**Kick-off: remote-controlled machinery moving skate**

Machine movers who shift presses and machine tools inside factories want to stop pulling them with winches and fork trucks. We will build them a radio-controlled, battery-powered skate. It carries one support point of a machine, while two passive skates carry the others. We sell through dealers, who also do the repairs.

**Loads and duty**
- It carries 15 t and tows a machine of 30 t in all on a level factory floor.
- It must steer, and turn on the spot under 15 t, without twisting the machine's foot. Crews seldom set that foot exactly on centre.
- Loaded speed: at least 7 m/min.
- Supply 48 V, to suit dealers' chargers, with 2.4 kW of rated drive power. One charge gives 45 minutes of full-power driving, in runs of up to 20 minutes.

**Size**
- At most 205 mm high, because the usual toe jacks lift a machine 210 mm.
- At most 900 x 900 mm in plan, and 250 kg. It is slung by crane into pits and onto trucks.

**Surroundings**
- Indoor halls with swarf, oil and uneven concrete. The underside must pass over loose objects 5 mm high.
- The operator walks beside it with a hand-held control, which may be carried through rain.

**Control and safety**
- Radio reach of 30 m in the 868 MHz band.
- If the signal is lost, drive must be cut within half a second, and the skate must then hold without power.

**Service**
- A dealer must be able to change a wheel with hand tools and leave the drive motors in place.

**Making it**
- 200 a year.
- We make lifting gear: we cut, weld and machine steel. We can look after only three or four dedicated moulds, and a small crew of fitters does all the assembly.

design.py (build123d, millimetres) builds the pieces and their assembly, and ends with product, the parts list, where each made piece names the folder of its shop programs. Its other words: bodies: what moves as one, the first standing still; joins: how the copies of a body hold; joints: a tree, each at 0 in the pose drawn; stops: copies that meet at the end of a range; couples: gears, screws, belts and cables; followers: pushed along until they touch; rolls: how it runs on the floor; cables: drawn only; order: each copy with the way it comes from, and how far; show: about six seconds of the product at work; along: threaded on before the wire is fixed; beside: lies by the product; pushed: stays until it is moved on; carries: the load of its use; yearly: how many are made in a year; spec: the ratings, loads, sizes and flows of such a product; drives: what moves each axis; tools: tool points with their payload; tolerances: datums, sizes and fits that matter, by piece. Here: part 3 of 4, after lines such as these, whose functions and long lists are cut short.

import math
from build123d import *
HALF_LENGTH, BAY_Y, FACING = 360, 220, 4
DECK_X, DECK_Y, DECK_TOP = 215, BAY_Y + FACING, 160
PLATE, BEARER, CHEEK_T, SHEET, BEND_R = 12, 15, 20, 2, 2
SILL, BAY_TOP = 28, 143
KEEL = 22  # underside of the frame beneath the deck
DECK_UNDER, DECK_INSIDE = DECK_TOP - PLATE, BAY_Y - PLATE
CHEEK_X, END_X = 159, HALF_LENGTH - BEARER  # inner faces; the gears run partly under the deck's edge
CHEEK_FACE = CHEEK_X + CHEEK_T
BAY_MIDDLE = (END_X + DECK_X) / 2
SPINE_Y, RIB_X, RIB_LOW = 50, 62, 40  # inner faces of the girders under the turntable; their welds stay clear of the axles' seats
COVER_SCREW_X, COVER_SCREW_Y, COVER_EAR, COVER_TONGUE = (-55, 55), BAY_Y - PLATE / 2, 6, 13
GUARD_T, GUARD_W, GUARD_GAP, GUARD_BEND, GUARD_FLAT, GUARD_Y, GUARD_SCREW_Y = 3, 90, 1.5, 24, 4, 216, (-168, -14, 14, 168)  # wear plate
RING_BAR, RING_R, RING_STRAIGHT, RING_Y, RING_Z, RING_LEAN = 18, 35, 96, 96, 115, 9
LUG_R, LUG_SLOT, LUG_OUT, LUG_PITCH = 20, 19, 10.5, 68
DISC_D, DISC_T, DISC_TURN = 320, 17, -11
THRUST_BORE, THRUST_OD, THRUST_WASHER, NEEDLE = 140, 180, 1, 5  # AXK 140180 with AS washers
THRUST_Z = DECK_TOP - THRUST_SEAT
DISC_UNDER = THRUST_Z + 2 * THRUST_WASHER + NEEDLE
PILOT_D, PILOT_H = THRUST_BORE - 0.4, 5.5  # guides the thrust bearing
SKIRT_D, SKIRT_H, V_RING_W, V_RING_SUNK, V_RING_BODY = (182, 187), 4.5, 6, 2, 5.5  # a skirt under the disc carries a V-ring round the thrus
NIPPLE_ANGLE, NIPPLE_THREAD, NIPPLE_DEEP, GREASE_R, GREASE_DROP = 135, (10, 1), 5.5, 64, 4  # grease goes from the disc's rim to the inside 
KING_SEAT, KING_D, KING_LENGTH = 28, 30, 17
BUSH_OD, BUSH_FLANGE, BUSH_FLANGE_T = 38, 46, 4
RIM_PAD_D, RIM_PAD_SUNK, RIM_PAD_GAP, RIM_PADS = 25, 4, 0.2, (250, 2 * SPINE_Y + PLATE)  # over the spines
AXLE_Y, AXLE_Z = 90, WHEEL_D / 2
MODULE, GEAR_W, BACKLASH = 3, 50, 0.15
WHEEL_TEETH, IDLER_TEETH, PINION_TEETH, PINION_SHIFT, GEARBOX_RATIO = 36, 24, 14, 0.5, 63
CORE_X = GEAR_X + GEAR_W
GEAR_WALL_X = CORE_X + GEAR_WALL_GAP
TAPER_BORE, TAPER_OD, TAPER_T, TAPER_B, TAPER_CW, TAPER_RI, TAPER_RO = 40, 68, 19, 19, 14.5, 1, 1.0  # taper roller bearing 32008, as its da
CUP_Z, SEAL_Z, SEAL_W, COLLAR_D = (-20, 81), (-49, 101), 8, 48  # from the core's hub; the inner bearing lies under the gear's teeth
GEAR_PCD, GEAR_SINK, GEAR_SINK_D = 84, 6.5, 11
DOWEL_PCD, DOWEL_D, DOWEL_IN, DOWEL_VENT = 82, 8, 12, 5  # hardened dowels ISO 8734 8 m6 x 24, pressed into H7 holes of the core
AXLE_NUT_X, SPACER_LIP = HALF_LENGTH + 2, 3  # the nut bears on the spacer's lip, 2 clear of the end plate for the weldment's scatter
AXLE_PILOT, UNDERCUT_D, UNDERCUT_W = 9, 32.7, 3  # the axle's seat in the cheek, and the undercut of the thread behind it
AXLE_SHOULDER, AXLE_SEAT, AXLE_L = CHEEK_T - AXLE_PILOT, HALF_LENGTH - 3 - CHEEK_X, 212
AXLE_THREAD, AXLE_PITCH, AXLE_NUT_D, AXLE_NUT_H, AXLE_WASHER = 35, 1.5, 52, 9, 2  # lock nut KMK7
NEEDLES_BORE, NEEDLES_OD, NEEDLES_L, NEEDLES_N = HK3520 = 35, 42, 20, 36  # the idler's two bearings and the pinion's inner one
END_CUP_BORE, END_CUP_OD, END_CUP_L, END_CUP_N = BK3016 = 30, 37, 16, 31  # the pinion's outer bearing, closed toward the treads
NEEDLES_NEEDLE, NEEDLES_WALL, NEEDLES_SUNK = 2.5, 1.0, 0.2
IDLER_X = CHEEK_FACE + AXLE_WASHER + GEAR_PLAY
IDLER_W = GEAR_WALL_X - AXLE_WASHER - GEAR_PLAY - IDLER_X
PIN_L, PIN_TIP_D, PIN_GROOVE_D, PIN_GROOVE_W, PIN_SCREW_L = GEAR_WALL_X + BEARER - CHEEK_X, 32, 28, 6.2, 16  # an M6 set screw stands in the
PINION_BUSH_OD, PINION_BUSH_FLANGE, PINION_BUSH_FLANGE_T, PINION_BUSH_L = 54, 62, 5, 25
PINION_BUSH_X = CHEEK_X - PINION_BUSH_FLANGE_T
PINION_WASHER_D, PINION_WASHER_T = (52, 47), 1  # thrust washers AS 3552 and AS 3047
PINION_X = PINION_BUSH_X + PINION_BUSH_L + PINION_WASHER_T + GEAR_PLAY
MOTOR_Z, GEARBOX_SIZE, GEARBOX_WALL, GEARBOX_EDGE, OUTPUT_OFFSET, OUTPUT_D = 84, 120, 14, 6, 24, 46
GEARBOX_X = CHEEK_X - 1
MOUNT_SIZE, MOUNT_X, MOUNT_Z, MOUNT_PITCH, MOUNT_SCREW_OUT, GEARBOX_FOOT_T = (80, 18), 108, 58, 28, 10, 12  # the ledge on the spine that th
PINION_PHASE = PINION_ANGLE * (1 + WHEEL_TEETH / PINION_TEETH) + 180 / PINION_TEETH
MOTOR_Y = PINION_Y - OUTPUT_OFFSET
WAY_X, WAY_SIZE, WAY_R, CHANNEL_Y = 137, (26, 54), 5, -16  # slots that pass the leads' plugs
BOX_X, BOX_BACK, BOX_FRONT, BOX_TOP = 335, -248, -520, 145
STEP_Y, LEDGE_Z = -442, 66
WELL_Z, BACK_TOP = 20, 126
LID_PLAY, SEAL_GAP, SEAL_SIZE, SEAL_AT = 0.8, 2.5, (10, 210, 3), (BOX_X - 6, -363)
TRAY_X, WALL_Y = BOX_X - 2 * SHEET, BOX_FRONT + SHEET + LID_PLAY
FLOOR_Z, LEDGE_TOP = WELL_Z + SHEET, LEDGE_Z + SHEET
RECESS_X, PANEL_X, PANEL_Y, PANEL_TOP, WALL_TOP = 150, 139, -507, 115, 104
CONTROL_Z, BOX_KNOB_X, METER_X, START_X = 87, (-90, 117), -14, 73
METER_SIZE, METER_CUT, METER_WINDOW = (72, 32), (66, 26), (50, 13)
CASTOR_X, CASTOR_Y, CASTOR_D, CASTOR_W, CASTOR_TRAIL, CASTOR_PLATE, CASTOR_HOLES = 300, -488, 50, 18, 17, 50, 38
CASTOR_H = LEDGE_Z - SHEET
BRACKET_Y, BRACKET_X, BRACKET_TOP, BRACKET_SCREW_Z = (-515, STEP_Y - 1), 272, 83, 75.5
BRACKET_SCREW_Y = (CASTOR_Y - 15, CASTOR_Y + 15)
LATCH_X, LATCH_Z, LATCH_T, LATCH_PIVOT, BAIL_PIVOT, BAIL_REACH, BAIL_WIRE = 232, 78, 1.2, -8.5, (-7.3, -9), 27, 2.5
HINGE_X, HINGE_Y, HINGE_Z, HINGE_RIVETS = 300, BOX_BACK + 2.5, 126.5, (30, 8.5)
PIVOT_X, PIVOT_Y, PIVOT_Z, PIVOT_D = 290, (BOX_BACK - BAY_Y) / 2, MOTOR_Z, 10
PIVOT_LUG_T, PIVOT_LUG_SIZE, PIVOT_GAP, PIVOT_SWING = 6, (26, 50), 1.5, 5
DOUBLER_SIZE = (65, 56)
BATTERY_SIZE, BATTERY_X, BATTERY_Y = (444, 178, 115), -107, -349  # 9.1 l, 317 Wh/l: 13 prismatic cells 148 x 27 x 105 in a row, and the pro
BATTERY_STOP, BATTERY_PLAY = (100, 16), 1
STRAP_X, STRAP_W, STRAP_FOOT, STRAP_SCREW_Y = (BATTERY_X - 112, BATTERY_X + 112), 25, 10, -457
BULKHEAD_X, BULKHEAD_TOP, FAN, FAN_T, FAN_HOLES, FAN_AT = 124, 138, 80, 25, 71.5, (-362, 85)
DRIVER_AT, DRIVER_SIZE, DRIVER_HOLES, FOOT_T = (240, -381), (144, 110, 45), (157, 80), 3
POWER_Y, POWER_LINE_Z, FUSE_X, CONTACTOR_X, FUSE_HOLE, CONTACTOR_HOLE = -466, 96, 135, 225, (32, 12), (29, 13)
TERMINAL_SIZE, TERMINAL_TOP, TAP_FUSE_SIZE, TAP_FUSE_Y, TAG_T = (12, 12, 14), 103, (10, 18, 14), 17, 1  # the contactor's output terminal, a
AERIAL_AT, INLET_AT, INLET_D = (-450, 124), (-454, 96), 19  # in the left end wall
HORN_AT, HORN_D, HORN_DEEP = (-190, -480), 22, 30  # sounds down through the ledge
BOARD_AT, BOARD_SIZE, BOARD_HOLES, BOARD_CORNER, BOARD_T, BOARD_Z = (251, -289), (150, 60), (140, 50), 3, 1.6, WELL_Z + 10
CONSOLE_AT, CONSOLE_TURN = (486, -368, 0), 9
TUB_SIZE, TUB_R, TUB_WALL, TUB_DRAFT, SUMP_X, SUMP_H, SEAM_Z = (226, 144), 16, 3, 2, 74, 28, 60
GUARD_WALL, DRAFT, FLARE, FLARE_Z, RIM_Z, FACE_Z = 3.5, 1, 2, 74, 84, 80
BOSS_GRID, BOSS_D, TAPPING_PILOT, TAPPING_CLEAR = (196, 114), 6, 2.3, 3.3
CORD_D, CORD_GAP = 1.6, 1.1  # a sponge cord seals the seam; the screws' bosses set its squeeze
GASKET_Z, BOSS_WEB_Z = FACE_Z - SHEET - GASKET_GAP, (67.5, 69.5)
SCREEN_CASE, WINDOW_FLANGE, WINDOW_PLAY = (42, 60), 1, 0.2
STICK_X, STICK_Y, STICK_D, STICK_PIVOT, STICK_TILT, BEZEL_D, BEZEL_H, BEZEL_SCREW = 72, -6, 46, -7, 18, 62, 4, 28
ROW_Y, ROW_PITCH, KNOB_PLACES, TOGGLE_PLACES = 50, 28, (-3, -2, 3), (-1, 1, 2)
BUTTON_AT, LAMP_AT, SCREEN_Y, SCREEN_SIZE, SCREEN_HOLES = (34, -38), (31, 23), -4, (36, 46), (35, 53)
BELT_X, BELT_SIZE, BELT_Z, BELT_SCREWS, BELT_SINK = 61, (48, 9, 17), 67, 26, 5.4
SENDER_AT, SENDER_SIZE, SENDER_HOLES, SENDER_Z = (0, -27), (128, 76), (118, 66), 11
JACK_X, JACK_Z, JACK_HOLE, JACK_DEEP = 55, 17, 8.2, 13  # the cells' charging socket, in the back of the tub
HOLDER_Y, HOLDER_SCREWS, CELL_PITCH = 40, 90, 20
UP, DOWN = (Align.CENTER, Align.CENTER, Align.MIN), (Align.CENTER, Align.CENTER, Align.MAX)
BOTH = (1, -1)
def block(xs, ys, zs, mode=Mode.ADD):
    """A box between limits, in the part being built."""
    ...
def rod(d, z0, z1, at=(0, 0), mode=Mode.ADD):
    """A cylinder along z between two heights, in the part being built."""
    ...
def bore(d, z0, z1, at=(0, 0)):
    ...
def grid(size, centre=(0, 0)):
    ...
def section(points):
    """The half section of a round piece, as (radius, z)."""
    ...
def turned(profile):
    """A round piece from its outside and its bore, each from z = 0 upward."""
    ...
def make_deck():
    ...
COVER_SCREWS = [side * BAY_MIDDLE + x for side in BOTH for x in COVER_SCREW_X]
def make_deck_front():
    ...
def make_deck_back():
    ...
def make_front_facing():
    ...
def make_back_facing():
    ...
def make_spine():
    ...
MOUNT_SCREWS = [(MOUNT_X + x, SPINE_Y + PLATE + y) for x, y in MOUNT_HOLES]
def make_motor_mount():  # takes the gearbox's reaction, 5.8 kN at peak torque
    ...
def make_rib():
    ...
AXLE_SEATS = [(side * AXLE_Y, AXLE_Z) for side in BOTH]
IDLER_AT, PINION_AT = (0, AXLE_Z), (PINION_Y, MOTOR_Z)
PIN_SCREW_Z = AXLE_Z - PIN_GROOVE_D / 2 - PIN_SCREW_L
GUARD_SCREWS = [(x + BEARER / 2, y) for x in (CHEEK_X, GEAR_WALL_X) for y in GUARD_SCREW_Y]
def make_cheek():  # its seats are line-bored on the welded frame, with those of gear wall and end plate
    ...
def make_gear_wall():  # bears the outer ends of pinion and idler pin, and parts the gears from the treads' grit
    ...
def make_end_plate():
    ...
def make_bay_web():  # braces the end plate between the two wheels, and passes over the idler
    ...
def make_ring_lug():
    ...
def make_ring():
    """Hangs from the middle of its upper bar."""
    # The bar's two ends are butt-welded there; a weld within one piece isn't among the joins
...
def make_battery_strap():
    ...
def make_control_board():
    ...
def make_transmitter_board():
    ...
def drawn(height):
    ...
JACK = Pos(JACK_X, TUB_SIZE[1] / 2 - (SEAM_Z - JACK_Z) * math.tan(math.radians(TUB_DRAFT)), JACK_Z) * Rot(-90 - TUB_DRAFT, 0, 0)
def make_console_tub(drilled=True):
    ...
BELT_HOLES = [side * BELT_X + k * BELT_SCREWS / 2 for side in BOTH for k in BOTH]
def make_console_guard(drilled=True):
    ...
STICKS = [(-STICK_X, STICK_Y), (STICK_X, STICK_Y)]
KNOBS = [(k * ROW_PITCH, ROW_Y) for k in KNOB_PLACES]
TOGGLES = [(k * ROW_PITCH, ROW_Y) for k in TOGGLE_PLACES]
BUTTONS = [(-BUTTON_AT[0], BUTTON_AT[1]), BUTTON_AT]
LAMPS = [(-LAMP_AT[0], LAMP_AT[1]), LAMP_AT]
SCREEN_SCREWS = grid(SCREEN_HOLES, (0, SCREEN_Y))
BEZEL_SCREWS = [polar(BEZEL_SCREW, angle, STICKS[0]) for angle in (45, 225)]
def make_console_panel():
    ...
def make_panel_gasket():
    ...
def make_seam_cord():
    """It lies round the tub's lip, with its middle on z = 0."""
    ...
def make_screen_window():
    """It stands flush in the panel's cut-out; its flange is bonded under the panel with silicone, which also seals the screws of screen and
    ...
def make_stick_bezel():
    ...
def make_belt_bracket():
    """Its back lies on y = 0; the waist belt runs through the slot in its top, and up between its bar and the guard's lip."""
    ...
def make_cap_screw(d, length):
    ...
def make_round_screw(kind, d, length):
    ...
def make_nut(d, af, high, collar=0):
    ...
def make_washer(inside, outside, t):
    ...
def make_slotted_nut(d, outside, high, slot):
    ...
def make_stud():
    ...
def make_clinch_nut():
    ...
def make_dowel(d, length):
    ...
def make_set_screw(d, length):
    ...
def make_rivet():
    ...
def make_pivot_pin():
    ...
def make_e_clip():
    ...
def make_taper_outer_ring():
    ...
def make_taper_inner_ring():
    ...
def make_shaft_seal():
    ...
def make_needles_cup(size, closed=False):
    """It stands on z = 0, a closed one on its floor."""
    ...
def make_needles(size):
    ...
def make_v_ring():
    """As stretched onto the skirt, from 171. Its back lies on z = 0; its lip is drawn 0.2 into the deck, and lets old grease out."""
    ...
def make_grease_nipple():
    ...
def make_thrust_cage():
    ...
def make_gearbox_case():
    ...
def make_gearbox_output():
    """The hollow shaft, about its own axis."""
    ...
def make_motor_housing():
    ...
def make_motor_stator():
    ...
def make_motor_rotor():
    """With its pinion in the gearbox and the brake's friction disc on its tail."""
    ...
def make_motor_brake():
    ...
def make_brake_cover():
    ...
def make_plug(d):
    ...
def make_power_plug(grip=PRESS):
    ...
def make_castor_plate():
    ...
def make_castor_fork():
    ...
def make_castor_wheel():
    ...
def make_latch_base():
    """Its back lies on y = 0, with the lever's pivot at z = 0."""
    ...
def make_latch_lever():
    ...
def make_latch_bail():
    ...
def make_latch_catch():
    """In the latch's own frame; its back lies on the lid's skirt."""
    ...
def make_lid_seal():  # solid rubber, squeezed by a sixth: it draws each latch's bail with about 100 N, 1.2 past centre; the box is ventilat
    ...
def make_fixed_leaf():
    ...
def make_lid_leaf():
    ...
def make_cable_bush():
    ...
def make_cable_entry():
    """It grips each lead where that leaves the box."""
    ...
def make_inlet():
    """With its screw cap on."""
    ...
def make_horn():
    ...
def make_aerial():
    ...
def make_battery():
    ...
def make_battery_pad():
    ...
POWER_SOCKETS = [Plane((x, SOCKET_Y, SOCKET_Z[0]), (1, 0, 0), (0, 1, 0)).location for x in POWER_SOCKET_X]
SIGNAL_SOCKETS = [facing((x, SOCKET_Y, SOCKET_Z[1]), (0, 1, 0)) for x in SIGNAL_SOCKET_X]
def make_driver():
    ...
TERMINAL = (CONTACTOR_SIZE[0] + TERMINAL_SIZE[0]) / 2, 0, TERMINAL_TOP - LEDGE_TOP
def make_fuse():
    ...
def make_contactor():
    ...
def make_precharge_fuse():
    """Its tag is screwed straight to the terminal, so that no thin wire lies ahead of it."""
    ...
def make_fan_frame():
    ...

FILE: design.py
def make_fan_rotor():
    with BuildPart() as rotor:
        with PolarLocations(25, 7):
            with Locations(Location((0, 0, 12), (50, 0, 0))):
                Box(22, 19, 1.2)
        rod(32, 2, FAN_T - 2.7)
        bore(3.1, 5.8, FAN_T)
    return rotor.part


def make_cell_holder():
    with BuildPart() as holder:
        Box(77, 2 * CELL_PITCH + 2, 16, align=UP)
        Box(HOLDER_SCREWS + 8, 10, 2, align=UP)
        for side in BOTH:
            block((-32.5, 32.5), (side * 0.5, side * (CELL_PITCH - 0.5)), (1.5, 16), Mode.SUBTRACT)
            bore(TAPPING_CLEAR, 0, 2, (side * HOLDER_SCREWS / 2, 0))
            block((-25, 25), (side * (CELL_PITCH - 1.1), side * CELL_PITCH), (14.5, 16))  # lips that keep the cells in
    return holder.part


def make_jack():
    return turned(([(3.25, -JACK_DEEP), (3.25, -8), (4, -8), (4, 0), (5, 0), (5, 2)], [(0, -JACK_DEEP), (0, -1), (1, -1), (1, -9), (2.8, -9), (2.8, 2)]))


def make_jack_cap():
    """It is stretched over the socket's collar."""
    return turned(([(6.2, 0), (6.2, 3), (5.5, 3.6)], [(4.7, 0), (4.7, 2), (0, 2), (0, 3.6)]))


def make_cell():
    return turned(([(8.8, 0), (9.2, 0.5), (9.2, 63.3), (8.8, 63.8), (3.3, 63.8), (3.3, 65)], None))


# ---------------------------------------------------------------- panel controls: z = 0 is the face of a 2 mm panel

POT_DEEP, TOGGLE_DEEP, BUTTON_DEEP, STOP_DEEP, LAMP_DEEP, STICK_DEEP, METER_DEEP, SCREEN_DEEP = 14, 24, 24, 30, 18, 30, 16, 10
KNOB_Z, TOGGLE_PIVOT, SCREEN_T = 1, 5, 5


def make_pot_body():
    """The main switch has the same case, bush and shaft."""
    with BuildPart() as body:
        rod(16.5, -SHEET - 8.5, -SHEET)
        rod(7, -SHEET, 5)
        block((-6, 6), (-1.5, 1.5), (-POT_DEEP, -SHEET - 8.5))  # solder lugs
        bore(6.05, -SHEET - 4, 5)
    return body.part


def make_pot_shaft():
    with BuildPart() as shaft:
        rod(6, -SHEET - 4, 13)
        block((-3, 3), (1.5, 3), (6, 13), Mode.SUBTRACT)
    return shaft.part


def make_knob(d, high, skirt, cap=1):
    with BuildPart() as knob:
        rod(d, KNOB_Z, high - cap)
        with PolarLocations(d / 2 + 0.3, 16):
            Cylinder(0.06 * d, high, align=UP, mode=Mode.SUBTRACT)
        rod(skirt, KNOB_Z, KNOB_Z + 3)
        bore(12.2, KNOB_Z, 3.2)
        bore(7.6, KNOB_Z, 6)
        add(make_pot_shaft(), mode=Mode.SUBTRACT)
    return knob.part


def make_knob_cap(d, high):
    return turned(([(0.44 * d, high - 1), (0.44 * d, high - 0.3), (0.4 * d, high)], None))


def make_toggle_body():
    with BuildPart() as body:
        block((-6.5, 6.5), (-11, 11), (-TOGGLE_DEEP + 5, -SHEET))
        block((-3, 3), (-0.4, 0.4), (-TOGGLE_DEEP, -TOGGLE_DEEP + 5))
        add(turned(([(6, -SHEET), (6, 8), (5, 9)], None)))
        revolve(section([(0, TOGGLE_PIVOT - 3.1), (3.1, TOGGLE_PIVOT - 3.1), (3.1, TOGGLE_PIVOT + 1.5), (2.6, TOGGLE_PIVOT + 2), (3.4, 9), (0, 9)]), Axis.Z, mode=Mode.SUBTRACT)
    return body.part


def make_toggle_boot():
    """The black sealing cap that screws onto a toggle's bush, over its nut."""
    return turned(([(8.5, 2.5), (8.5, 5), (7, 5.5), (7, 8.5), (5.5, 10.5)], [(6, 2.5), (6, 8), (5, 9), (3.6, 9), (3.8, 10.5)]))


def make_toggle_lever():
    with BuildPart() as lever:
        Sphere(3)
        Cone(1.6, 2.4, 19, align=UP)
        with Locations((0, 0, 19)):
            Sphere(2.9)
    return lever.part


def make_button_body():
    with BuildPart() as body:
        add(turned(([(8, -BUTTON_DEEP), (8, -14), (9.5, -14), (9.5, 0), (11, 0), (11, 1), (9.5, 2)], None)))
        bore(14.6, -6.5, 2)
    return body.part


def make_button_cap():
    return turned(([(7.25, -4), (7.25, 1.8), (6.7, 2.3), (5.4, 2.3), (5.2, 2), (5, 2.3)], None))


def make_stop_body():
    with BuildPart() as body:
        add(turned(([(7.5, -STOP_DEEP), (7.5, -10), (8, -10), (8, 0), (14, 0), (14, 6), (12, 9)], None)))
        bore(12.1, -4, 9)
    return body.part


def make_stop_head():
    with BuildPart() as head:
        add(turned(([(6, 0), (6, 13), (13, 13), (15.5, 16), (15.5, 19), (16.5, 19.5), (16.5, 26)], None)))
        fillet(head.edges().group_by(Axis.Z)[-1], 3)
    return head.part


def make_lamp():
    with BuildPart() as lamp:
        add(turned(([(3, -LAMP_DEEP), (3, -12), (4, -12), (4, 0), (5.2, 0), (5.2, 1), (3.4, 1.2), (3.4, 3)], None)))
        fillet(lamp.edges().group_by(Axis.Z)[-1], 1.5)
    return lamp.part


def make_stick_base():
    r = STICK_D / 2
    with BuildPart() as base:
        add(turned(([(r - 3, -STICK_DEEP), (r - 3, -20), (r, -20), (r, 0), (r + 2, 0), (r + 2, 1.5)], None)))
        bore(STICK_D - 5.4, -17, 1.5)
        rod(12, -17, STICK_PIVOT - 2.5)
        with Locations((0, 0, STICK_PIVOT)):
            Sphere(5.05, mode=Mode.SUBTRACT)
    return base.part


def make_stick():
    """About its pivot, with the folds of its rubber gaiter."""
    folds = [p for k in range(4) for p in ((18 - 3.1 * k, 6.5 - k), (16.6 - 3.1 * k, 3.6 - 0.6 * k))]
    ribs = [p for z in range(29, 48, 3) for p in ((7, z - 0.5), (6.6, z), (7, z + 0.5))]
    with BuildPart() as stick:
        revolve(section([(0, 0), (6, 0.5), (19, 2), (19, 6.5), *folds, (5, 5), (5, 22), (7, 26), *ribs, (7, 50), (6, 52), (1, 52), (1, 51.4), (0, 51.4)]), Axis.Z)
        Sphere(5)
    return stick.part


def make_screen():
    """Its glass lies on z = 0, behind the window."""
    with BuildPart() as screen:
        Box(*SCREEN_CASE, SCREEN_T, align=DOWN)
        Box(16, 6, SCREEN_DEEP - SHEET - WINDOW_FLANGE, align=DOWN)
        for at in grid(SCREEN_HOLES):
            bore(2, -SCREEN_T, 0, at)
    return screen.part


def make_meter_case():
    half = METER_CUT[0] / 2 - 0.2
    with BuildPart() as case:
        Box(*METER_SIZE, 3, align=UP)
        chamfer(case.edges().group_by(Axis.Z)[-1], 1)
        Box(2 * half - 6, METER_CUT[1] - 0.4, METER_DEEP, align=DOWN)
        for side in BOTH:  # snap arms
            with BuildSketch(Plane.XZ):
                Polygon(*[(side * x, z) for x, z in ((half - 1.2, 0.5), (half, 0.5), (half, -SHEET), (half + 0.8, -SHEET), (half, -10), (half - 1.2, -10))], align=None)
            extrude(amount=5, both=True)
        with Locations((0, 0, 3)):
            Box(METER_SIZE[0] - 8, METER_SIZE[1] - 8, 0.4, align=DOWN, mode=Mode.SUBTRACT)
            Box(*METER_WINDOW, 1, align=DOWN, mode=Mode.SUBTRACT)
        add(make_meter_window(), mode=Mode.SUBTRACT)
    return case.part


def make_meter_window():
    with BuildPart() as window:
        with Locations((0, 0, 1.5)):  # it lies under the bezel's lip
            Box(METER_WINDOW[0] + 2, METER_WINDOW[1] + 2, 1, align=UP)
    return window.part


# ---------------------------------------------------------------- places

def across(x, y=0, z=0):
    """A place whose z points along +x and whose y points up."""
    return Plane((x, y, z), (0, 1, 0), (1, 0, 0)).location


def forward(x=0, y=0, z=0):
    """A place whose z points along -y and whose y points up."""
    return Plane((x, y, z), (1, 0, 0), (0, -1, 0)).location


HALF_TURN, OVER = Rot(0, 0, 180), Rot(180, 0, 0)
SIDES = (Location(), HALF_TURN)
HUBS = [side * across(CORE_X, k * AXLE_Y, AXLE_Z) for side in SIDES for k in BOTH]  # on each side, the pinion's wheel first
TAPERS = [hub * place for hub in HUBS for place in (Pos(0, 0, CUP_Z[0]) * OVER, Pos(0, 0, CUP_Z[1]))]
IDLERS = [side * across(IDLER_X, 0, AXLE_Z) for side in SIDES]
IDLER_BEARINGS = [idler * Pos(0, 0, z) for idler in IDLERS for z in (IDLER_W / 2 - NEEDLES_L, IDLER_W / 2)]
MOTORS = [side * across(GEARBOX_X, MOTOR_Y, MOTOR_Z) for side in SIDES]
PINIONS = [side * across(PINION_X, *PINION_AT) * Rot(0, 0, PINION_PHASE) for side in SIDES]
INNER_BEARINGS = [side * across(PINION_BUSH_X + PINION_BUSH_L - NEEDLES_SUNK - NEEDLES_L, *PINION_AT) for side in SIDES]
OUTER_BEARINGS = [side * across(GEAR_WALL_X + NEEDLES_SUNK + END_CUP_L, *PINION_AT) * OVER for side in SIDES]
RINGS = [side * Pos(HALF_LENGTH + LUG_OUT, k * RING_Y, RING_Z) for side in SIDES for k in BOTH]
COVERS = [Pos(BAY_MIDDLE, 0, BAY_TOP), Pos(-BAY_MIDDLE, 0, BAY_TOP + SHEET) * Rot(0, 180, 0)]
CABLE_WAYS = [("Deck front-1", (WAY_X, -DECK_INSIDE), (0, 1, 0)), ("Spine-1", (WAY_X, -SPINE_Y - PLATE), (0, -1, 0)), ("Spine-2", (-WAY_X, SPINE_Y + PLATE), (0, 1, 0)),
              *[(f"Rib-{n}", (side * (RIB_X + PLATE), CHANNEL_Y), (side, 0, 0)) for n, side in enumerate(BOTH, 1)]]  # the wall, and where and which way the bush's flange faces
DISC = Pos(0, 0, DISC_UNDER) * Rot(0, 0, DISC_TURN)
KING_Z = DISC_UNDER - PILOT_H - KING_LENGTH
PIVOTS = [Pos(0, PIVOT_Y, PIVOT_Z) * side * across(PIVOT_X) for side in SIDES]
LUG_STEP = PIVOT_LUG_T + PIVOT_GAP
CASTORS = [Pos(side * CASTOR_X, CASTOR_Y, CASTOR_H) for side in BOTH]
BRACKET_SCREWS = [Pos(0, CASTOR_Y) * side * across(BOX_X, y - CASTOR_Y, BRACKET_SCREW_Z) for side in SIDES for y in BRACKET_SCREW_Y]
LATCHES = [Pos(side * LATCH_X, WALL_Y, LATCH_Z) for side in BOTH]
HINGES = [Pos(side * HINGE_X, HINGE_Y, HINGE_Z) for side in BOTH]
FAN_PLACE = across(BULKHEAD_X + SHEET, *FAN_AT)
BOX_KNOBS = [forward(x, PANEL_Y, CONTROL_Z) for x in BOX_KNOB_X]
START, METER = forward(START_X, PANEL_Y, CONTROL_Z), forward(METER_X, PANEL_Y, CONTROL_Z)
DRIVER_PLACE, BATTERY_PLACE = Pos(*DRIVER_AT, FLOOR_Z), Pos(BATTERY_X, BATTERY_Y, FLOOR_Z)
TAP = Pos(CONTACTOR_X, POWER_Y, LEDGE_TOP) * Pos(*TERMINAL)
INLET, AERIAL = [across(-TRAY_X - SHEET, *at) * OVER for at in (INLET_AT, AERIAL_AT)]
HORN = Pos(*HORN_AT, LEDGE_Z) * OVER
CONSOLE = Pos(*CONSOLE_AT) * Rot(0, 0, CONSOLE_TURN)
FACE = CONSOLE * Pos(0, 0, FACE_Z)
BELT = CONSOLE * Pos(0, -TUB_SIZE[1] / 2 - drawn(BELT_Z - SEAM_Z), BELT_Z) * Rot(DRAFT, 0, 0)
UNDER_PANEL = Pos(0, 0, -SHEET) * OVER
DIALS = BOX_KNOBS + [FACE * Pos(*at) for at in KNOBS]
PUSHES = [START] + [FACE * Pos(*at) for at in BUTTONS]
BOX_KNOB, KNOB, BIG_KNOB = (24, 18), (14, 18), (17, 20)  # across, high

if __name__ == "__main__":
    spine, rib, cheek, gear_wall, end_plate, rim_pad = make_spine(), make_rib(), make_cheek(), make_gear_wall(), make_end_plate(), make_rim_pad()
    bay_web, ring_lug, ring, bay_cover, gear_guard = make_bay_web(), make_ring_lug(), make_ring(), make_bay_cover(), make_gear_guard()
    core, tread, wheel_gear, idler, pinion, axle, idler_pin = make_wheel_core(), make_tread(), make_wheel_gear(), make_idler(), make_pinion(), make_axle(), make_idler_pin()
    collar, sleeve, seal_spacer, pinion_bush, motor_mount, guard_bridge = make_axle_collar(), make_bearing_sleeve(), make_seal_spacer(), make_pinion_bush(), make_motor_mount(), make_guard_bridge()
    needle_cup, needles, end_cup, end_needles = make_needles_cup(HK3520), make_needles(HK3520), make_needles_cup(BK3016, closed=True), make_needles(BK3016)
    inner_washer, outer_washer = [make_washer(d + 0.1, outside, PINION_WASHER_T) for d, outside in zip((NEEDLES_BORE, END_CUP_BORE), PINION_WASHER_D)]
    cup, cone, seal, dowel = make_taper_outer_ring(), make_taper_inner_ring(), make_shaft_seal(), make_dowel(DOWEL_D, 2 * DOWEL_IN)
    axle_washer, axle_nut = make_washer(AXLE_THREAD + 0.2, AXLE_NUT_D, AXLE_WASHER), make_slotted_nut(AXLE_THREAD, AXLE_NUT_D, AXLE_NUT_H, 5)
    thrust_washer = make_washer(THRUST_BORE, THRUST_OD, THRUST_WASHER)
    gearbox, output, housing, stator, rotor, brake, brake_cover = make_gearbox_case(), make_gearbox_output(), make_motor_housing(), make_motor_stator(), make_motor_rotor(), make_motor_brake(), make_brake_cover()
    m5x12, m6x55, m8x25 = make_cap_screw(5, 12), make_cap_screw(6, 55), make_cap_screw(8, 25)
    button_6, set_screw = make_round_screw("ISO7380", 6, 16), make_set_screw(6, PIN_SCREW_L)
    button_12, button_16, nut_5, nut_4 = make_round_screw("ISO7380", 5, 12), make_round_screw("ISO7380", 5, 16), make_nut(5, 8, 4.7, 1.5), make_nut(4, 7, 3.2, 1.8)
    m2x6, m3x6, m4x35 = make_round_screw("ISO7045", 2, 6), make_round_screw("ISO7045", 3, 6), make_round_screw("ISO7045", 4, 35)
    tapping = make_round_screw("TAPPING", 2.9, 9.5)
    strap, clinch_nut, pad, standoff, rivet = make_battery_strap(), make_clinch_nut(), make_battery_pad(), make_washer(3, 4.2, BOARD_Z - WELL_Z), make_rivet()
    frame_lug, box_lug, doubler, stud, lid_seal = make_frame_lug(), make_box_lug(), make_doubler(), make_stud(), make_lid_seal()
    pivot_pin, e_clip, castor_plate, castor_fork, castor_wheel = make_pivot_pin(), make_e_clip(), make_castor_plate(), make_castor_fork(), make_castor_wheel()
    latch_base, latch_lever, latch_bail, latch_catch, fixed_leaf, lid_leaf = make_latch_base(), make_latch_lever(), make_latch_bail(), make_latch_catch(), make_fixed_leaf(), make_lid_leaf()
    power_plug, signal_plug, cable_bush = make_power_plug(), make_plug(12), make_cable_bush()
    pot_body, pot_shaft, pot_nut = make_pot_body(), make_pot_shaft(), make_nut(7, 10, 2)
    box_knob, box_cap, knob, knob_cap = make_knob(*BOX_KNOB, 24), make_knob_cap(*BOX_KNOB), make_knob(*KNOB, 17), make_knob_cap(*KNOB)
    button_body, button_cap, button_nut = make_button_body(), make_button_cap(), make_nut(19, 22, 2.5)
    toggle_body, toggle_lever, toggle_nut, toggle_boot = make_toggle_body(), make_toggle_lever(), make_nut(12, 19, 2.5), make_toggle_boot()
    stick_base, stick, stick_nut = make_stick_base(), make_stick(), make_slotted_nut(STICK_D, STICK_D + 7, 4, 3)
    lamp, lamp_nut, belt_bracket, cell = make_lamp(), make_nut(8, 11, 2.5), make_belt_bracket(), make_cell()

    assembly = Compound(children=[
        Pos(0, 0, DECK_UNDER) * make_deck(),  # Deck-1
        forward(y=-DECK_INSIDE) * make_deck_front(),  # Deck front-1
        HALF_TURN * forward(y=-DECK_INSIDE) * make_deck_back(),  # Deck back-1
        forward(y=-BAY_Y) * make_front_facing(),  # Front facing-1
        HALF_TURN * forward(y=-BAY_Y) * make_back_facing(),  # Back facing-1
        *[side * forward(y=-SPINE_Y) * spine for side in SIDES],  # Spine
        *[side * Pos(MOUNT_X, SPINE_Y + PLATE, MOUNT_Z) * motor_mount for side in SIDES],  # Motor mount
        *[across(x) * rib for x in (RIB_X, -RIB_X - PLATE)],  # Rib
        *[side * across(CHEEK_X) * cheek for side in SIDES],  # Cheek
        *[side * forward(CHEEK_FACE, PLATE / 2) * bay_web for side in SIDES],  # Bay web
        *[side * across(GEAR_WALL_X) * gear_wall for side in SIDES],  # Gear wall
        *[side * across(END_X) * end_plate for side in SIDES],  # End plate
        *[place * forward(y=(k * LUG_PITCH + PLATE) / 2) * ring_lug for place in RINGS for k in BOTH],  # Ring lug
        *[place * Rot(0, -RING_LEAN, 0) * ring for place in RINGS],  # Lifting ring
        *[Pos(side * PIVOT_X, PIVOT_Y, PIVOT_Z) * HALF_TURN * across(0) * frame_lug for side in BOTH],  # Frame lug
        *[place * bay_cover for place in COVERS],  # Bay cover
        *[Pos(x, COVER_SCREW_Y, BAY_TOP + SHEET) * m5x12 for x in COVER_SCREWS],  # Cover screw
        Pos(0, 0, KEEL - SHEET) * make_belly_plate(),  # Belly plate-1
        *[Pos(*at, KEEL - SHEET) * OVER * button_12 for at in BELLY_SCREWS],  # Belly screw
        *[side * across(GUARD_MIDDLE) * gear_guard for side in SIDES],  # Gear guard
        *[side * across(GEAR_WALL_X, y) * guard_bridge for side in SIDES for y in (0, -2 * AXLE_Y)],  # Guard bridge
        *[side * Pos(*at, KEEL - GUARD_T) * OVER * button_6 for side in SIDES for at in GUARD_SCREWS],  # Guard screw

        DISC * make_turntable(),  # Turntable-1
        DISC * Pos(0, 0, DISC_T) * make_load_seat(),  # Load seat-1
        Pos(0, 0, KING_Z) * make_king_pin(),  # King pin-1
        Pos(0, 0, DISC_UNDER + V_RING_SUNK) * make_v_ring(),  # Turntable seal-1
        DISC * NIPPLE * make_grease_nipple(),  # Grease nipple-1
        Pos(0, 0, DECK_UNDER - BUSH_FLANGE_T) * make_king_bush(),  # King bush-1
        *[Pos(*at, DECK_TOP - RIM_PAD_SUNK) * rim_pad for at in grid(RIM_PADS)],  # Rim pad

        Pos(0, 0, THRUST_Z + THRUST_WASHER) * make_thrust_cage(),  # Needle cage-1
        *[Pos(0, 0, z) * thrust_washer for z in (DISC_UNDER - THRUST_WASHER, THRUST_Z)],  # Thrust washer
        Pos(0, 0, KING_Z) * OVER * make_washer(13, 37, 3),  # King washer-1
        Pos(0, 0, KING_Z - 3) * OVER * make_cap_screw(12, 20),  # King screw-1

        *[hub * core for hub in HUBS],  # Wheel core
        *[hub * tread for hub in HUBS],  # Tread
        *[hub * Pos(0, 0, -GEAR_W) * wheel_gear for hub in HUBS],  # Wheel gear
        *[hub * Pos(*at, GEAR_SINK - GEAR_W) * OVER * m6x55 for hub in HUBS for at in GEAR_SCREWS],  # Gear screw
        *[hub * Pos(*at, -DOWEL_IN) * dowel for hub in HUBS for at in GEAR_DOWELS],  # Gear dowel
        *[place * cup for place in TAPERS],  # Bearing cup
        *[place * cone for place in TAPERS],  # Bearing cone
        *[hub * Pos(0, 0, CUP_Z[0]) * sleeve for hub in HUBS],  # Bearing sleeve
        *[hub * place * seal for hub in HUBS for place in (Pos(0, 0, SEAL_Z[0] + SEAL_W) * OVER, Pos(0, 0, SEAL_Z[1]))],  # Wheel seal
        *[hub * Pos(0, 0, CUP_Z[1] + TAPER_T) * seal_spacer for hub in HUBS],  # Seal spacer
        *[hub * Pos(0, 0, CHEEK_FACE - CORE_X) * collar for hub in HUBS],  # Axle collar
        *[hub * Pos(0, 0, CHEEK_X - CORE_X) * axle for hub in HUBS],  # Axle
        *[hub * Pos(0, 0, AXLE_NUT_X - CORE_X) * axle_nut for hub in HUBS],  # Axle nut
        *[place * Rot(0, 0, 180 / IDLER_TEETH) * idler for place in IDLERS],  # Idler
        *[place * needle_cup for place in IDLER_BEARINGS],  # Idler bearing cup
        *[place * needles for place in IDLER_BEARINGS],  # Idler bearing needles
        *[side * across(CHEEK_X, *IDLER_AT) * idler_pin for side in SIDES],  # Idler pin
        *[side * Pos(CHEEK_X + BEARER / 2, 0, PIN_SCREW_Z) * OVER * set_screw for side in SIDES],  # Idler screw
        *[side * across(x, *IDLER_AT) * axle_washer for side in SIDES for x in (CHEEK_FACE, GEAR_WALL_X - AXLE_WASHER)],  # Idler washer

        *[motor * gearbox for motor in MOTORS],  # Gearbox
        *[motor * housing for motor in MOTORS],  # Motor housing
        *[motor * stator for motor in MOTORS],  # Motor stator
        *[motor * rotor for motor in MOTORS],  # Motor rotor
        *[motor * brake for motor in MOTORS],  # Motor brake
        *[motor * brake_cover for motor in MOTORS],  # Brake cover
        *[side * Pos(*at, MOUNT_Z - GEARBOX_FOOT_T) * OVER * m8x25 for side in SIDES for at in MOUNT_SCREWS],  # Gearbox screw
        *[place * Pos(0, 0, GEARBOX_X - PINION_X) * output for place in PINIONS],  # Gearbox output
        *[place * pinion for place in PINIONS],  # Pinion
        *[side * across(PINION_BUSH_X, *PINION_AT) * pinion_bush for side in SIDES],  # Pinion bush
        *[place * needle_cup for place in INNER_BEARINGS],  # Pinion bearing cup
        *[place * needles for place in INNER_BEARINGS],  # Pinion bearing needles
        *[side * across(PINION_BUSH_X + PINION_BUSH_L, *PINION_AT) * inner_washer for side in SIDES],  # Pinion washer
        *[place * end_cup for place in OUTER_BEARINGS],  # Outboard bearing cup
        *[place * end_needles for place in OUTER_BEARINGS],  # Outboard bearing needles
        *[side * across(GEAR_WALL_X - PINION_WASHER_T, *PINION_AT) * outer_washer for side in SIDES],  # Outboard washer
        *[DRIVER_PLACE * place * power_plug for place in POWER_SOCKETS],  # Power plug
        *[DRIVER_PLACE * place * signal_plug for place in SIGNAL_SOCKETS],  # Signal plug
        *[Plane((*at, MOTOR_Z), Vector(0, 0, 1).cross(Vector(out)), out).location * cable_bush for _, at, out in CABLE_WAYS],  # Cable bush

        Location() * make_tray(),  # Tray-1
        Location() * make_front_wall(),  # Front wall-1
        across(TRAY_X + SHEET / 2) * make_end_wall(),  # End wall-1
        across(-TRAY_X - SHEET / 2) * make_inlet_wall(),  # Inlet wall-1
        across(BATTERY_X + BATTERY_SIZE[0] / 2 + BATTERY_PLAY, BATTERY_Y, FLOOR_Z + BATTERY_STOP[1] / 2) * make_battery_stop(),  # Battery stop-1
        across(BULKHEAD_X) * make_bulkhead(),  # Bulkhead-1
        *[across(side * PIVOT_X + k * LUG_STEP, PIVOT_Y, PIVOT_Z) * box_lug for side in BOTH for k in BOTH],  # Box lug
        *[forward(side * (TRAY_X - DOUBLER_SIZE[0] / 2), BOX_BACK - SHEET, PIVOT_Z) * doubler for side in BOTH],  # Doubler
        *[place * Pos(0, 0, LUG_STEP + PIVOT_LUG_T / 2) * pivot_pin for place in PIVOTS],  # Pivot pin
        *[place * Pos(0, 0, -LUG_STEP - PIVOT_LUG_T / 2 - PIVOT_GAP) * OVER * e_clip for place in PIVOTS],  # Pivot clip
        Location() * make_castor_bracket(),  # Castor bracket-1
        Location() * make_left_castor_bracket(),  # Left castor bracket-1
        *[place * button_12 for place in BRACKET_SCREWS],  # Bracket screw
        *[place * Pos(0, 0, -2 * SHEET) * OVER * nut_5 for place in BRACKET_SCREWS],  # Bracket nut
        *[place * castor_plate for place in CASTORS],  # Castor plate
        *[place * castor_fork for place in CASTORS],  # Castor fork
        *[place * castor_wheel for place in CASTORS],  # Castor wheel
        *[Pos(*at, LEDGE_TOP) * button_16 for at in CASTOR_SCREWS],  # Castor screw
        *[Pos(*at, CASTOR_H - 2) * OVER * nut_5 for at in CASTOR_SCREWS],  # Castor nut
        Location() * make_lid(),  # Lid-1
        *[Pos(side * SEAL_AT[0], SEAL_AT[1], BOX_TOP - SHEET) * lid_seal for side in BOTH],  # Lid seal
        *[place * fixed_leaf for place in HINGES],  # Hinge fixed leaf
        *[place * lid_leaf for place in HINGES],  # Hinge lid leaf
        *[HALF_TURN * forward(-x, -BOX_BACK - LATCH_T, HINGE_Z - HINGE_RIVETS[1]) * rivet for x in HINGE_RIVET_X],  # Tray rivet
        *[HALF_TURN * forward(-x, -BOX_BACK - LATCH_T, HINGE_Z + HINGE_RIVETS[1]) * rivet for x in HINGE_RIVET_X],  # Lid rivet
        *[place * latch_base for place in LATCHES],  # Latch base
        *[place * latch_lever for place in LATCHES],  # Latch lever
        *[place * latch_bail for place in LATCHES],  # Latch bail
        *[place * latch_catch for place in LATCHES],  # Latch catch
        *[forward(x, WALL_Y - LATCH_T, z) * rivet for x, z in LATCH_RIVETS],  # Latch rivet
        *[forward(x, BOX_FRONT - LATCH_T, z) * rivet for x, z in LID_RIVETS],  # Catch rivet

        BATTERY_PLACE * make_battery(),  # Battery-1
        *[Pos(x, BATTERY_Y, FLOOR_Z + BATTERY_SIZE[2]) * pad for x in STRAP_X],  # Battery pad
        *[Pos(x, 0) * strap for x in STRAP_X],  # Battery strap
        *[Pos(*at, LEDGE_TOP + SHEET) * button_12 for at in STRAP_SCREWS],  # Strap screw
        *[Pos(*at, LEDGE_Z) * OVER * clinch_nut for at in STRAP_SCREWS],  # Strap nut
        DRIVER_PLACE * make_driver(),  # Motor driver-1
        *[Pos(*at, WELL_Z) * stud for at in DRIVER_STUDS],  # Driver stud
        *[Pos(*at, FLOOR_Z + FOOT_T) * nut_5 for at in DRIVER_STUDS],  # Driver nut
        Pos(FUSE_X, POWER_Y, LEDGE_TOP) * make_fuse(),  # Fuse-1
        Pos(CONTACTOR_X, POWER_Y, LEDGE_TOP) * make_contactor(),  # Contactor-1
        TAP * make_precharge_fuse(),  # Precharge fuse-1
        TAP * Pos(0, 0, TAG_T) * make_round_screw("ISO7045", 4, 6),  # Terminal screw-1
        *[Pos(*at, LEDGE_Z) * stud for at in LEDGE_STUDS],  # Ledge stud
        *[Pos(*at, LEDGE_TOP + FOOT_T) * nut_5 for at in LEDGE_STUDS],  # Ledge nut
        FAN_PLACE * make_fan_frame(),  # Fan frame-1
        FAN_PLACE * make_fan_rotor(),  # Fan rotor-1
        *[across(BULKHEAD_X, *at) * OVER * m4x35 for at in FAN_SCREWS],  # Fan screw
        *[across(BULKHEAD_X + SHEET + FAN_T, *at) * nut_4 for at in FAN_SCREWS],  # Fan nut
        Pos(*BOARD_AT, BOARD_Z) * make_control_board(),  # Control board-1
        *[Pos(*at, WELL_Z) * standoff for at in BOARD_SCREWS],  # Standoff
        *[Pos(*at, BOARD_Z + BOARD_T) * m3x6 for at in BOARD_SCREWS],  # Board screw
        forward(WAY_X, BOX_BACK - SHEET, MOTOR_Z) * make_cable_entry(),  # Cable entry-1
        INLET * make_inlet(),  # Charging inlet-1
        INLET * UNDER_PANEL * button_nut,  # Inlet nut-1
        HORN * make_horn(),  # Horn-1
        HORN * UNDER_PANEL * make_nut(HORN_D, 27, 4),  # Horn nut-1
        AERIAL * make_aerial(),  # Aerial-1
        AERIAL * UNDER_PANEL * make_nut(12, 14, 2.5),  # Aerial nut-1
        METER * make_meter_case(),  # Meter case-1
        METER * make_meter_window(),  # Meter window-1
        *[place * box_knob for place in BOX_KNOBS],  # Box knob
        *[place * box_cap for place in BOX_KNOBS],  # Box knob cap
        DIALS[0] * pot_body,  # Main switch-1
        DIALS[0] * pot_shaft,  # Main switch shaft-1
        DIALS[0] * pot_nut,  # Main switch nut-1
        *[place * pot_body for place in DIALS[1:]],  # Potentiometer
        *[place * pot_shaft for place in DIALS[1:]],  # Potentiometer shaft
        *[place * pot_nut for place in DIALS[1:]],  # Potentiometer nut
        *[place * button_body for place in PUSHES],  # Button body
        *[place * button_cap for place in PUSHES],  # Button
        *[place * UNDER_PANEL * button_nut for place in PUSHES],  # Button nut

        CONSOLE * make_console_tub(),  # Console tub-1
        CONSOLE * JACK * make_jack(),  # Charging socket-1
        CONSOLE * JACK * Pos(0, 0, -TUB_WALL) * OVER * make_nut(8, 13, 4),  # Socket nut-1
        CONSOLE * JACK * make_jack_cap(),  # Socket cap-1
        CONSOLE * Pos(0, 0, SEAM_Z - CORD_GAP / 2) * make_seam_cord(),  # Seam seal-1
        CONSOLE * make_console_guard(),  # Console guard-1
        *[CONSOLE * Pos(*at, SEAM_Z - TUB_WALL) * OVER * tapping for at in grid(BOSS_GRID)],  # Tub screw
        CONSOLE * Pos(0, 0, GASKET_Z) * make_panel_gasket(),  # Panel gasket-1
        FACE * Pos(0, 0, -SHEET) * make_console_panel(),  # Console panel-1
        *[FACE * Pos(*at) * tapping for at in grid(BOSS_GRID)],  # Panel screw
        *[BELT * Pos(side * BELT_X, 0) * belt_bracket for side in BOTH],  # Belt bracket
        *[BELT * forward(x, BELT_SINK - BELT_SIZE[1]) * tapping for x in BELT_HOLES],  # Belt screw
        CONSOLE * Pos(*SENDER_AT, SENDER_Z) * make_transmitter_board(),  # Transmitter board-1
        *[CONSOLE * Pos(*at, SENDER_Z + BOARD_T) * tapping for at in grid(SENDER_HOLES, SENDER_AT)],  # Transmitter screw
        CONSOLE * Pos(0, HOLDER_Y, SENDER_Z) * make_cell_holder(),  # Cell holder-1
        *[CONSOLE * Pos(side * HOLDER_SCREWS / 2, HOLDER_Y, SENDER_Z + 2) * tapping for side in BOTH],  # Holder screw
        *[CONSOLE * Pos(0, HOLDER_Y, SENDER_Z + 10.7) * side * across(-32.5, CELL_PITCH / 2) * cell for side in SIDES],  # Cell
        *[FACE * Pos(*at) * stick_base for at in STICKS],  # Joystick base
        *[FACE * Pos(*at, STICK_PIVOT) * stick for at in STICKS],  # Joystick
        *[FACE * Pos(*at) * UNDER_PANEL * stick_nut for at in STICKS],  # Joystick nut
        FACE * Pos(*STICKS[0]) * make_stick_bezel(),  # Stick bezel-1
        *[FACE * Pos(*at, BEZEL_H) * m2x6 for at in BEZEL_SCREWS],  # Bezel screw
        *[FACE * Pos(*at) * knob for at in KNOBS[:2]],  # Console knob
        *[FACE * Pos(*at) * knob_cap for at in KNOBS[:2]],  # Console knob cap
        FACE * Pos(*KNOBS[2]) * make_knob(*BIG_KNOB, 17, 0),  # Speed knob-1
        *[FACE * Pos(*at) * toggle_body for at in TOGGLES],  # Toggle switch
        *[FACE * Pos(*at, TOGGLE_PIVOT) * toggle_lever for at in TOGGLES],  # Toggle lever
        *[FACE * Pos(*at) * toggle_nut for at in TOGGLES],  # Toggle nut
        *[FACE * Pos(*at) * toggle_boot for at in TOGGLES],  # Toggle boot
        FACE * Pos(0, ROW_Y) * make_stop_body(),  # Stop switch-1
        FACE * Pos(0, ROW_Y) * make_stop_head(),  # Stop head-1
        FACE * Pos(0, ROW_Y) * UNDER_PANEL * make_nut(16, 19, 2.5),  # Stop nut-1
        FACE * Pos(*LAMPS[0]) * lamp,  # Green lamp-1
        FACE * Pos(*LAMPS[1]) * lamp,  # Red lamp-1
        *[FACE * Pos(*at) * UNDER_PANEL * lamp_nut for at in LAMPS],  # Lamp nut
        FACE * Pos(0, SCREEN_Y, -SHEET) * make_screen_window(),  # Screen window-1
        FACE * Pos(0, SCREEN_Y, -SHEET - WINDOW_FLANGE) * make_screen(),  # Screen-1
        *[FACE * Pos(*at) * m2x6 for at in SCREEN_SCREWS],  # Screen screw
    ])


# ---------------------------------------------------------------- product

def copies(name, count, first=1):
    return [f"{name}-{n}" for n in range(first, first + count)]


def nth(n, *names):
    return [f"{name}-{n}" for name in names]


def share(name, n, each):
    """The copies of name that belong to unit n, which has each of them."""
    return copies(name, each, each * (n - 1) + 1)


def point(place, *at):
    return [round(v, 3) for v in (place * Pos(*at)).position]


def way(place, *direction):
    return point(Location((0, 0, 0), place.orientation), *direction)


def made(folder, material, finish, **more):
    return {"folder": folder, "material": material, "finish": finish, **more}


def bought(name, finish, material, grams, *threads, **more):
    return {"bought": name, "finish": finish, "material": material, "grams": grams, **({"threads": list(threads)} if threads else {}), **more}


def thread(male, d, pitch, z0, z1, at=(0, 0)):
    return {"male": male, "d": d, "pitch": pitch, "from": [*at, z0], "to": [*at, z1]}


def ring_nut(name, finish, grams, d, pitch, high):
    return bought(name, finish, "plastic" if "plastic" in finish else "steel", grams, thread(False, d, pitch, 0, high))


def joint(name, kind, on, place, axis=(0, 0, 1), **more):
    return {"name": name, "type": kind, "on": on, "moves": name, "at": point(place, 0, 0, 0), "axis": list(axis), **more}


def put(names, direction, travel, **more):
    return {"put": names, "from": list(direction), "travel": travel, **more}


def carry(names, *moves):
    return {"put": names, "path": [list(move) for move in moves]}


def group(name, *steps):
    return {"group": name, "steps": list(steps)}


def cable(d, finish, *corners, place=Location(), frame=None):
    """Straight runs between corners, with bends of three diameters' radius; those in the box move with it."""
    corners = [Vector(c) for c in corners]
    ways = [(b - a).normalized() for a, b in zip(corners, corners[1:])]
    marks = [(corners[0], ways[0])]
    for corner, before, after in zip(corners[1:], ways, ways[1:]):
        back = (3 * d + 0.5) * math.tan(math.radians(before.get_angle(after)) / 2)
        marks += [(corner - before * back, before), (corner + after * back, after)] if back > 0.01 else [(corner, after)]
    marks.append((corners[-1], ways[-1]))
    return {"d": d, "finish": finish, "through": [[frame or ("box" if at.Y < PIVOT_Y else "frame"), point(place, *at), way(place, *to)] for at, to in marks]}


def twin(d, *corners, plus=(-1, 0, 0), **more):
    """A red and a black wire side by side; where they start, the red one lies toward plus."""
    corners = [Vector(c) for c in corners]
    ways = [(b - a).normalized() for a, b in zip(corners, corners[1:])]
    aside = Vector(plus) * 0.6 * d
    shifts = [aside]
    for before, after in zip(ways, ways[1:]):
        mitre = (before + after).normalized()
        shifts.append(aside - before * (aside.dot(mitre) / before.dot(mitre)))
        aside -= mitre * 2 * aside.dot(mitre)
    return [cable(d, f"{colour} plastic", *[c + shift * side for c, shift in zip(corners, shifts + [aside])], **more) for side, colour in zip(BOTH, ("red", "black"))]


STEEL, SHEET_STEEL, SHAFT_STEEL, GEAR_STEEL = "structural steel S355", "steel DC01", "alloy steel 42CrMo4", "case-hardening steel 16MnCr5"
OLIVE, GREY, BLACK, AMBER = "#66703f paint", "#74756f paint", "black plastic", "#d98a26 anodised aluminium"
GEARMOTOR = ("brushless motor 48 V 1200 W, 3.8 N m at 3000 rpm, 11.4 N m peak, 3650 rpm at most, with shaft-mounted size 120 gearbox 63:1 (260 N m rated, 560 in short peaks), hollow splined output and torque foot, "
             "Hall sensors, winding thermistor, spring brake 4 N m and its own leads from a side outlet")
NEEDLES, END_NEEDLES, SUPPORT_WASHER = "drawn cup needle bearing HK3520, 35 x 42 x 20", "closed needle bearing BK3016, 30 x 37 x 16", "support washer 35 x 52 x 2"
TAPER, THRUST = "taper roller bearing 32008, 40 x 68 x 19", "needle roller thrust bearing AXK 140180 with two washers AS 140180"
CASTOR, LATCH = "swivel castor, top plate 50 x 50, 50 x 18 polyurethane, 50 kg", "toggle latch 56 x 28, wire bail, blackened steel, 300 N"
HINGE, RIVET = "butt hinge 50 x 28 x 1.2, steel, 2 rivets a leaf", "closed-end blind rivet ISO 15973 3.2 x 8, aluminium, dome head, grip 2 to 3.5"
FAN_UNIT, METER_UNIT = "axial fan 80 x 80 x 25, 12 V 2.2 W, 64 m3/h", "battery charge meter 48 V, LCD, snap-in 66 x 26"
MAIN_SWITCH = "rotary on-off switch 16 mm, 1 A 60 V DC, D shaft 15, M7"
POT, PUSH = "rotary potentiometer 16 mm, 10k linear with switch, D shaft 15, M7, IP65 with its panel seal", "panel push button 19 mm, momentary, flat, 5 A, IP65 with its panel seal"
TOGGLE, STOP = "toggle switch M12, on-off-on, SPDT, 3 A, IP65 with its panel seal", "emergency stop button 16 mm, latching, 33 mm head, 2 NC, 3 A, IP65 with its panel seal"
JOYSTICK, CAPPED_KNOB, SMALL_KNOB = "two-axis Hall joystick 3.3 V, spring-centred, M46 bush, IP65 with its gaiter and panel seal", "push-on knob 24 x 17 with aluminium cap, D shaft 6", "push-on knob 14 x 17 with amber cap, D shaft 6"

PIECES = {
    **{name: made(name.lower().replace(" ", "_"), STEEL, OLIVE) for name in ("Deck", "Deck front", "Deck back", "Front facing", "Back facing", "Spine", "Rib", "Gear wall", "Guard bridge", "Motor mount", "Bay web", "End plate", "Ring lug")},
    **{name: made(name.lower().replace(" ", "_"), SHEET_STEEL, OLIVE) for name in ("Bay cover", "Belly plate")},
    **{name: made(name.lower().replace(" ", "_"), SHEET_STEEL, GREY) for name in ("Tray", "Front wall", "End wall", "Inlet wall", "Bulkhead", "Lid", "Castor bracket", "Left castor bracket", "Battery strap")},
    **{name: made(name.lower().replace(" ", "_"), GEAR_STEEL, "steel") for name in ("Wheel gear", "Idler", "Pinion")},
    **{name: made(name.lower().replace(" ", "_"), "steel C45", "steel") for name in ("Wheel core", "Bearing sleeve", "Axle collar", "Pinion bush")},
    "Seal spacer": made("seal_spacer", "steel C45", "blackened steel"),
    "Cheek": made("cheek", STEEL, OLIVE, threads=[thread(False, AXLE_THREAD, AXLE_PITCH, 0, AXLE_SHOULDER, at) for at in AXLE_SEATS]),
    "Gear guard": made("gear_guard", "wear steel 450 HB", OLIVE),
    "King pin": made("king_pin", SHAFT_STEEL, "steel"),
    "Axle": made("axle", SHAFT_STEEL, "blackened steel", threads=[thread(True, AXLE_THREAD, AXLE_PITCH, *span) for span in ((0, AXLE_SHOULDER - UNDERCUT_W), (AXLE_SEAT, AXLE_L))]),
    "Idler pin": made("idler_pin", GEAR_STEEL, "ground steel"),
    "Lifting ring": made("lifting_ring", "mild steel S235", OLIVE),
    "Frame lug": made("frame_lug", STEEL, OLIVE),
    "Box lug": made("box_lug", STEEL, GREY),
    "Doubler": made("doubler", STEEL, GREY),
    "Battery stop": made("battery_stop", STEEL, GREY),
    "Turntable": made("turntable", STEEL, "#6f7560 paint"),
    "Load seat": made("load_seat", STEEL, "#6f7560 paint"),
    "King bush": made("king_bush", "phosphor bronze", "bronze"),
    "Rim pad": made("rim_pad", "phosphor bronze", "bronze"),
    "Tread": made("tread", "TPU", "#8a3a1c plastic"),
    "Control board": made("control_board", "FR4", "green"),
    "Transmitter board": made("transmitter_board", "FR4", "green"),
    "Console tub": made("console_tub", "PC-ABS", "#46465a plastic"),
    "Console guard": made("console_guard", "PC-ABS", "#66703f plastic"),
    "Console panel": made("console_panel", "aluminium 5052-H32", "#29272d paint"),
    "Panel gasket": made("panel_gasket", "foam", "black foam"),
    "Screen window": made("screen_window", "PC", "clear"),
    "Belt bracket": made("belt_bracket", "PA12", BLACK),
    "Stick bezel": made("stick_bezel", "PA12", BLACK),

    **{name: {"bought": "ISO7380 M5x12"} for name in ("Belly screw", "Bracket screw", "Strap screw")},
    **{name: {"bought": "STUD M5x15"} for name in ("Driver stud", "Ledge stud")},
    **{name: {"bought": "ISO7040 M5"} for name in ("Bracket nut", "Castor nut", "Driver nut", "Ledge nut")},
    **{name: {"bought": "TAPPING 2.9x9.5"} for name in ("Tub screw", "Panel screw", "Belt screw", "Transmitter screw", "Holder screw")},
    **{name: {"bought": "ISO7045 M2x6"} for name in ("Bezel screw", "Screen screw")},
    **{name: bought(RIVET, "aluminium", "aluminium", 0.25, set=True) for name in ("Tray rivet", "Lid rivet", "Latch rivet", "Catch rivet")},
    "Cover screw": {"bought": "ISO4762 M5x12"},
    "Castor screw": {"bought": "ISO7380 M5x16"},
    "Guard screw": {"bought": "ISO7380 M6x16"},
    "Gear screw": {"bought": "ISO4762 M6x55 12.9"},

    "Gearbox screw": {"bought": "ISO4762 M8x25"},
    "King screw": {"bought": "ISO4762 M12x20"},
    "Idler screw": {"bought": "ISO4026 M6x16"},
    "Fan screw": {"bought": "ISO7045 M4x35"},
    "Terminal screw": {"bought": "ISO7045 M4x6"},
    "Strap nut": {"bought": "CLINCH M5"},
    "Fan nut": {"bought": "ISO10511 M4"},
    "Standoff": {"bought": "STANDOFF M3x10"},
    "Board screw": {"bought": "ISO7045 M3x6"},
    "Pivot clip": {"bought": "DIN6799 8"},
    "Cell": {"bought": "CELL 18650"},
    "Charging socket": {"bought": "JACK 5.5x2.1"},
    "Socket nut": {"bought": "ISO4035 M8x1"},

    "Needle cage": bought(THRUST, "ground steel", "bearing steel 100Cr6", 210),
    "Thrust washer": bought(THRUST, "ground steel", "bearing steel 100Cr6", 79),
    "Turntable seal": bought("V-ring seal VL-190, for shafts 185 to 195, 8 high as fitted, nbr", "black rubber", "rubber", 22),
    "Grease nipple": bought("grease nipple M10x1, DIN 71412 A, straight", "zinc steel", "zinc steel", 6.1, thread(True, *NIPPLE_THREAD, -NIPPLE_DEEP, 0)),
    "King washer": bought("large washer ISO7093 M12, 13 x 37 x 3", "zinc steel", "steel", 22),
    "Pinion washer": bought("thrust washer AS 3552, 35 x 52 x 1", "ground steel", "bearing steel 100Cr6", 9),
    "Outboard washer": bought("thrust washer AS 3047, 30 x 47 x 1", "ground steel", "bearing steel 100Cr6", 8),
    "Gear dowel": bought("hardened dowel pin 8 m6 x 24, steel, ISO 8734", "ground steel", "hardened steel, 60 HRC", 9.47),
    "Bearing cup": bought(TAPER, "ground steel", "bearing steel 100Cr6", 89),
    "Bearing cone": bought(TAPER, "ground steel", "bearing steel 100Cr6", 181),
    "Wheel seal": bought("rotary shaft seal 48 x 68 x 8, type A, nbr", "black rubber", "rubber", 30),
    "Idler washer": bought(SUPPORT_WASHER, "blackened steel", "steel", 18),
    "Axle nut": ring_nut("slotted lock nut KMK7 with locking insert, M35 x 1.5, 52 x 9", "blackened steel", 70, AXLE_THREAD, AXLE_PITCH, AXLE_NUT_H),
    **{f"{name} bearing cup": bought(NEEDLES, "bright steel", "case-hardened sheet steel", 24.2) for name in ("Idler", "Pinion")},
    **{f"{name} bearing needles": bought(NEEDLES, "bright steel", "bearing steel 100Cr6 needles in a steel cage", 19.8) for name in ("Idler", "Pinion")},
    "Outboard bearing cup": bought(END_NEEDLES, "bright steel", "case-hardened sheet steel", 20.9),
    "Outboard bearing needles": bought(END_NEEDLES, "bright steel", "bearing steel 100Cr6 needles in a steel cage", 17.1),
    "Gearbox": bought(GEARMOTOR, "dark grey paint", "cast iron", 4870),
    "Gearbox output": bought(GEARMOTOR, "ground steel", "steel", 380),
    "Motor housing": bought(GEARMOTOR, "black anodised aluminium", "aluminium", 1000),
    "Motor stator": bought(GEARMOTOR, "copper", "electrical steel and copper", 2900),
    "Motor rotor": bought(GEARMOTOR, "steel", "steel and magnets", 1600),
    "Motor brake": bought(GEARMOTOR, "zinc steel", "steel", 1100),
    "Brake cover": bought(GEARMOTOR, "black paint", "aluminium", 200),
    "Power plug": bought("keyed latching power plug, three 16 mm poles in a row, 75 A, 120 A peak, for 10 mm2", BLACK, "plastic", 70),
    "Signal plug": bought("keyed push-lock signal plug, size 12, 8 poles, 2 A", BLACK, "plastic", 15),
    "Cable bush": bought("split oblong rubber grommet for a 26 x 54 slot, 12 long, EPDM", "black rubber", "rubber", 10),

    "Pivot pin": bought("headed pin 10 x 27, grooved for an E-clip", "zinc steel", "steel", 19),
    "Castor plate": bought(CASTOR, "blackened steel", "steel", 60),
    "Castor fork": bought(CASTOR, "blackened steel", "steel", 65),
    "Castor wheel": bought(CASTOR, "#7a3418 plastic", "polyurethane", 40),
    "Hinge fixed leaf": bought(HINGE, "zinc steel", "steel", 10),
    "Hinge lid leaf": bought(HINGE, "zinc steel", "steel", 7),
    "Lid seal": bought("self-adhesive solid EPDM strip 10 x 3, 60 Shore A, 210 long", "black rubber", "rubber", 8),
    "Latch base": bought(LATCH, "#4d4b42 paint", "steel", 9),
    "Latch lever": bought(LATCH, "#4d4b42 paint", "steel", 12),
    "Latch bail": bought(LATCH, "#4d4b42 paint", "spring steel", 3),
    "Latch catch": bought("catch plate 26 x 16 for a toggle latch, blackened steel", "#4d4b42 paint", "steel", 5),
    "Battery": bought("lithium-ion battery pack 48 V 60 Ah, 444 x 178 x 115, 120 A, with protection board, thermistor, fused 2 A outlet, charging input and two handles", "#24407a plastic", "lithium-ion cells", 17000),
    "Battery pad": bought("self-adhesive EPDM foam pad 168 x 25 x 3", "black foam", "foam", 2.5),
    "Motor driver": bought("two-channel brushless motor driver 48 V, 2 x 30 A, 2 x 90 A peak, 100 A from the battery, Hall and thermistor inputs, enable input, two brake outputs", "black anodised aluminium", "aluminium", 1500),
    "Fuse": bought("fuse 100 A 58 V in a covered holder", BLACK, "plastic", 80),
    "Contactor": bought("DC contactor 100 A 72 V, coil 12 V 4 W, mirror contact, covered studs, M4 tap on its output", BLACK, "plastic", 240, thread(False, 4, 0.7, TERMINAL[2], TERMINAL[2] - 8, TERMINAL[:2])),
    "Precharge fuse": bought("fuse 2 A 58 V in a covered holder with an M4 tag", BLACK, "plastic", 8),
    "Fan frame": bought(FAN_UNIT, BLACK, "pbt, glass-filled", 44),
    "Fan rotor": bought(FAN_UNIT, "dark grey plastic", "pbt, glass-filled", 30),
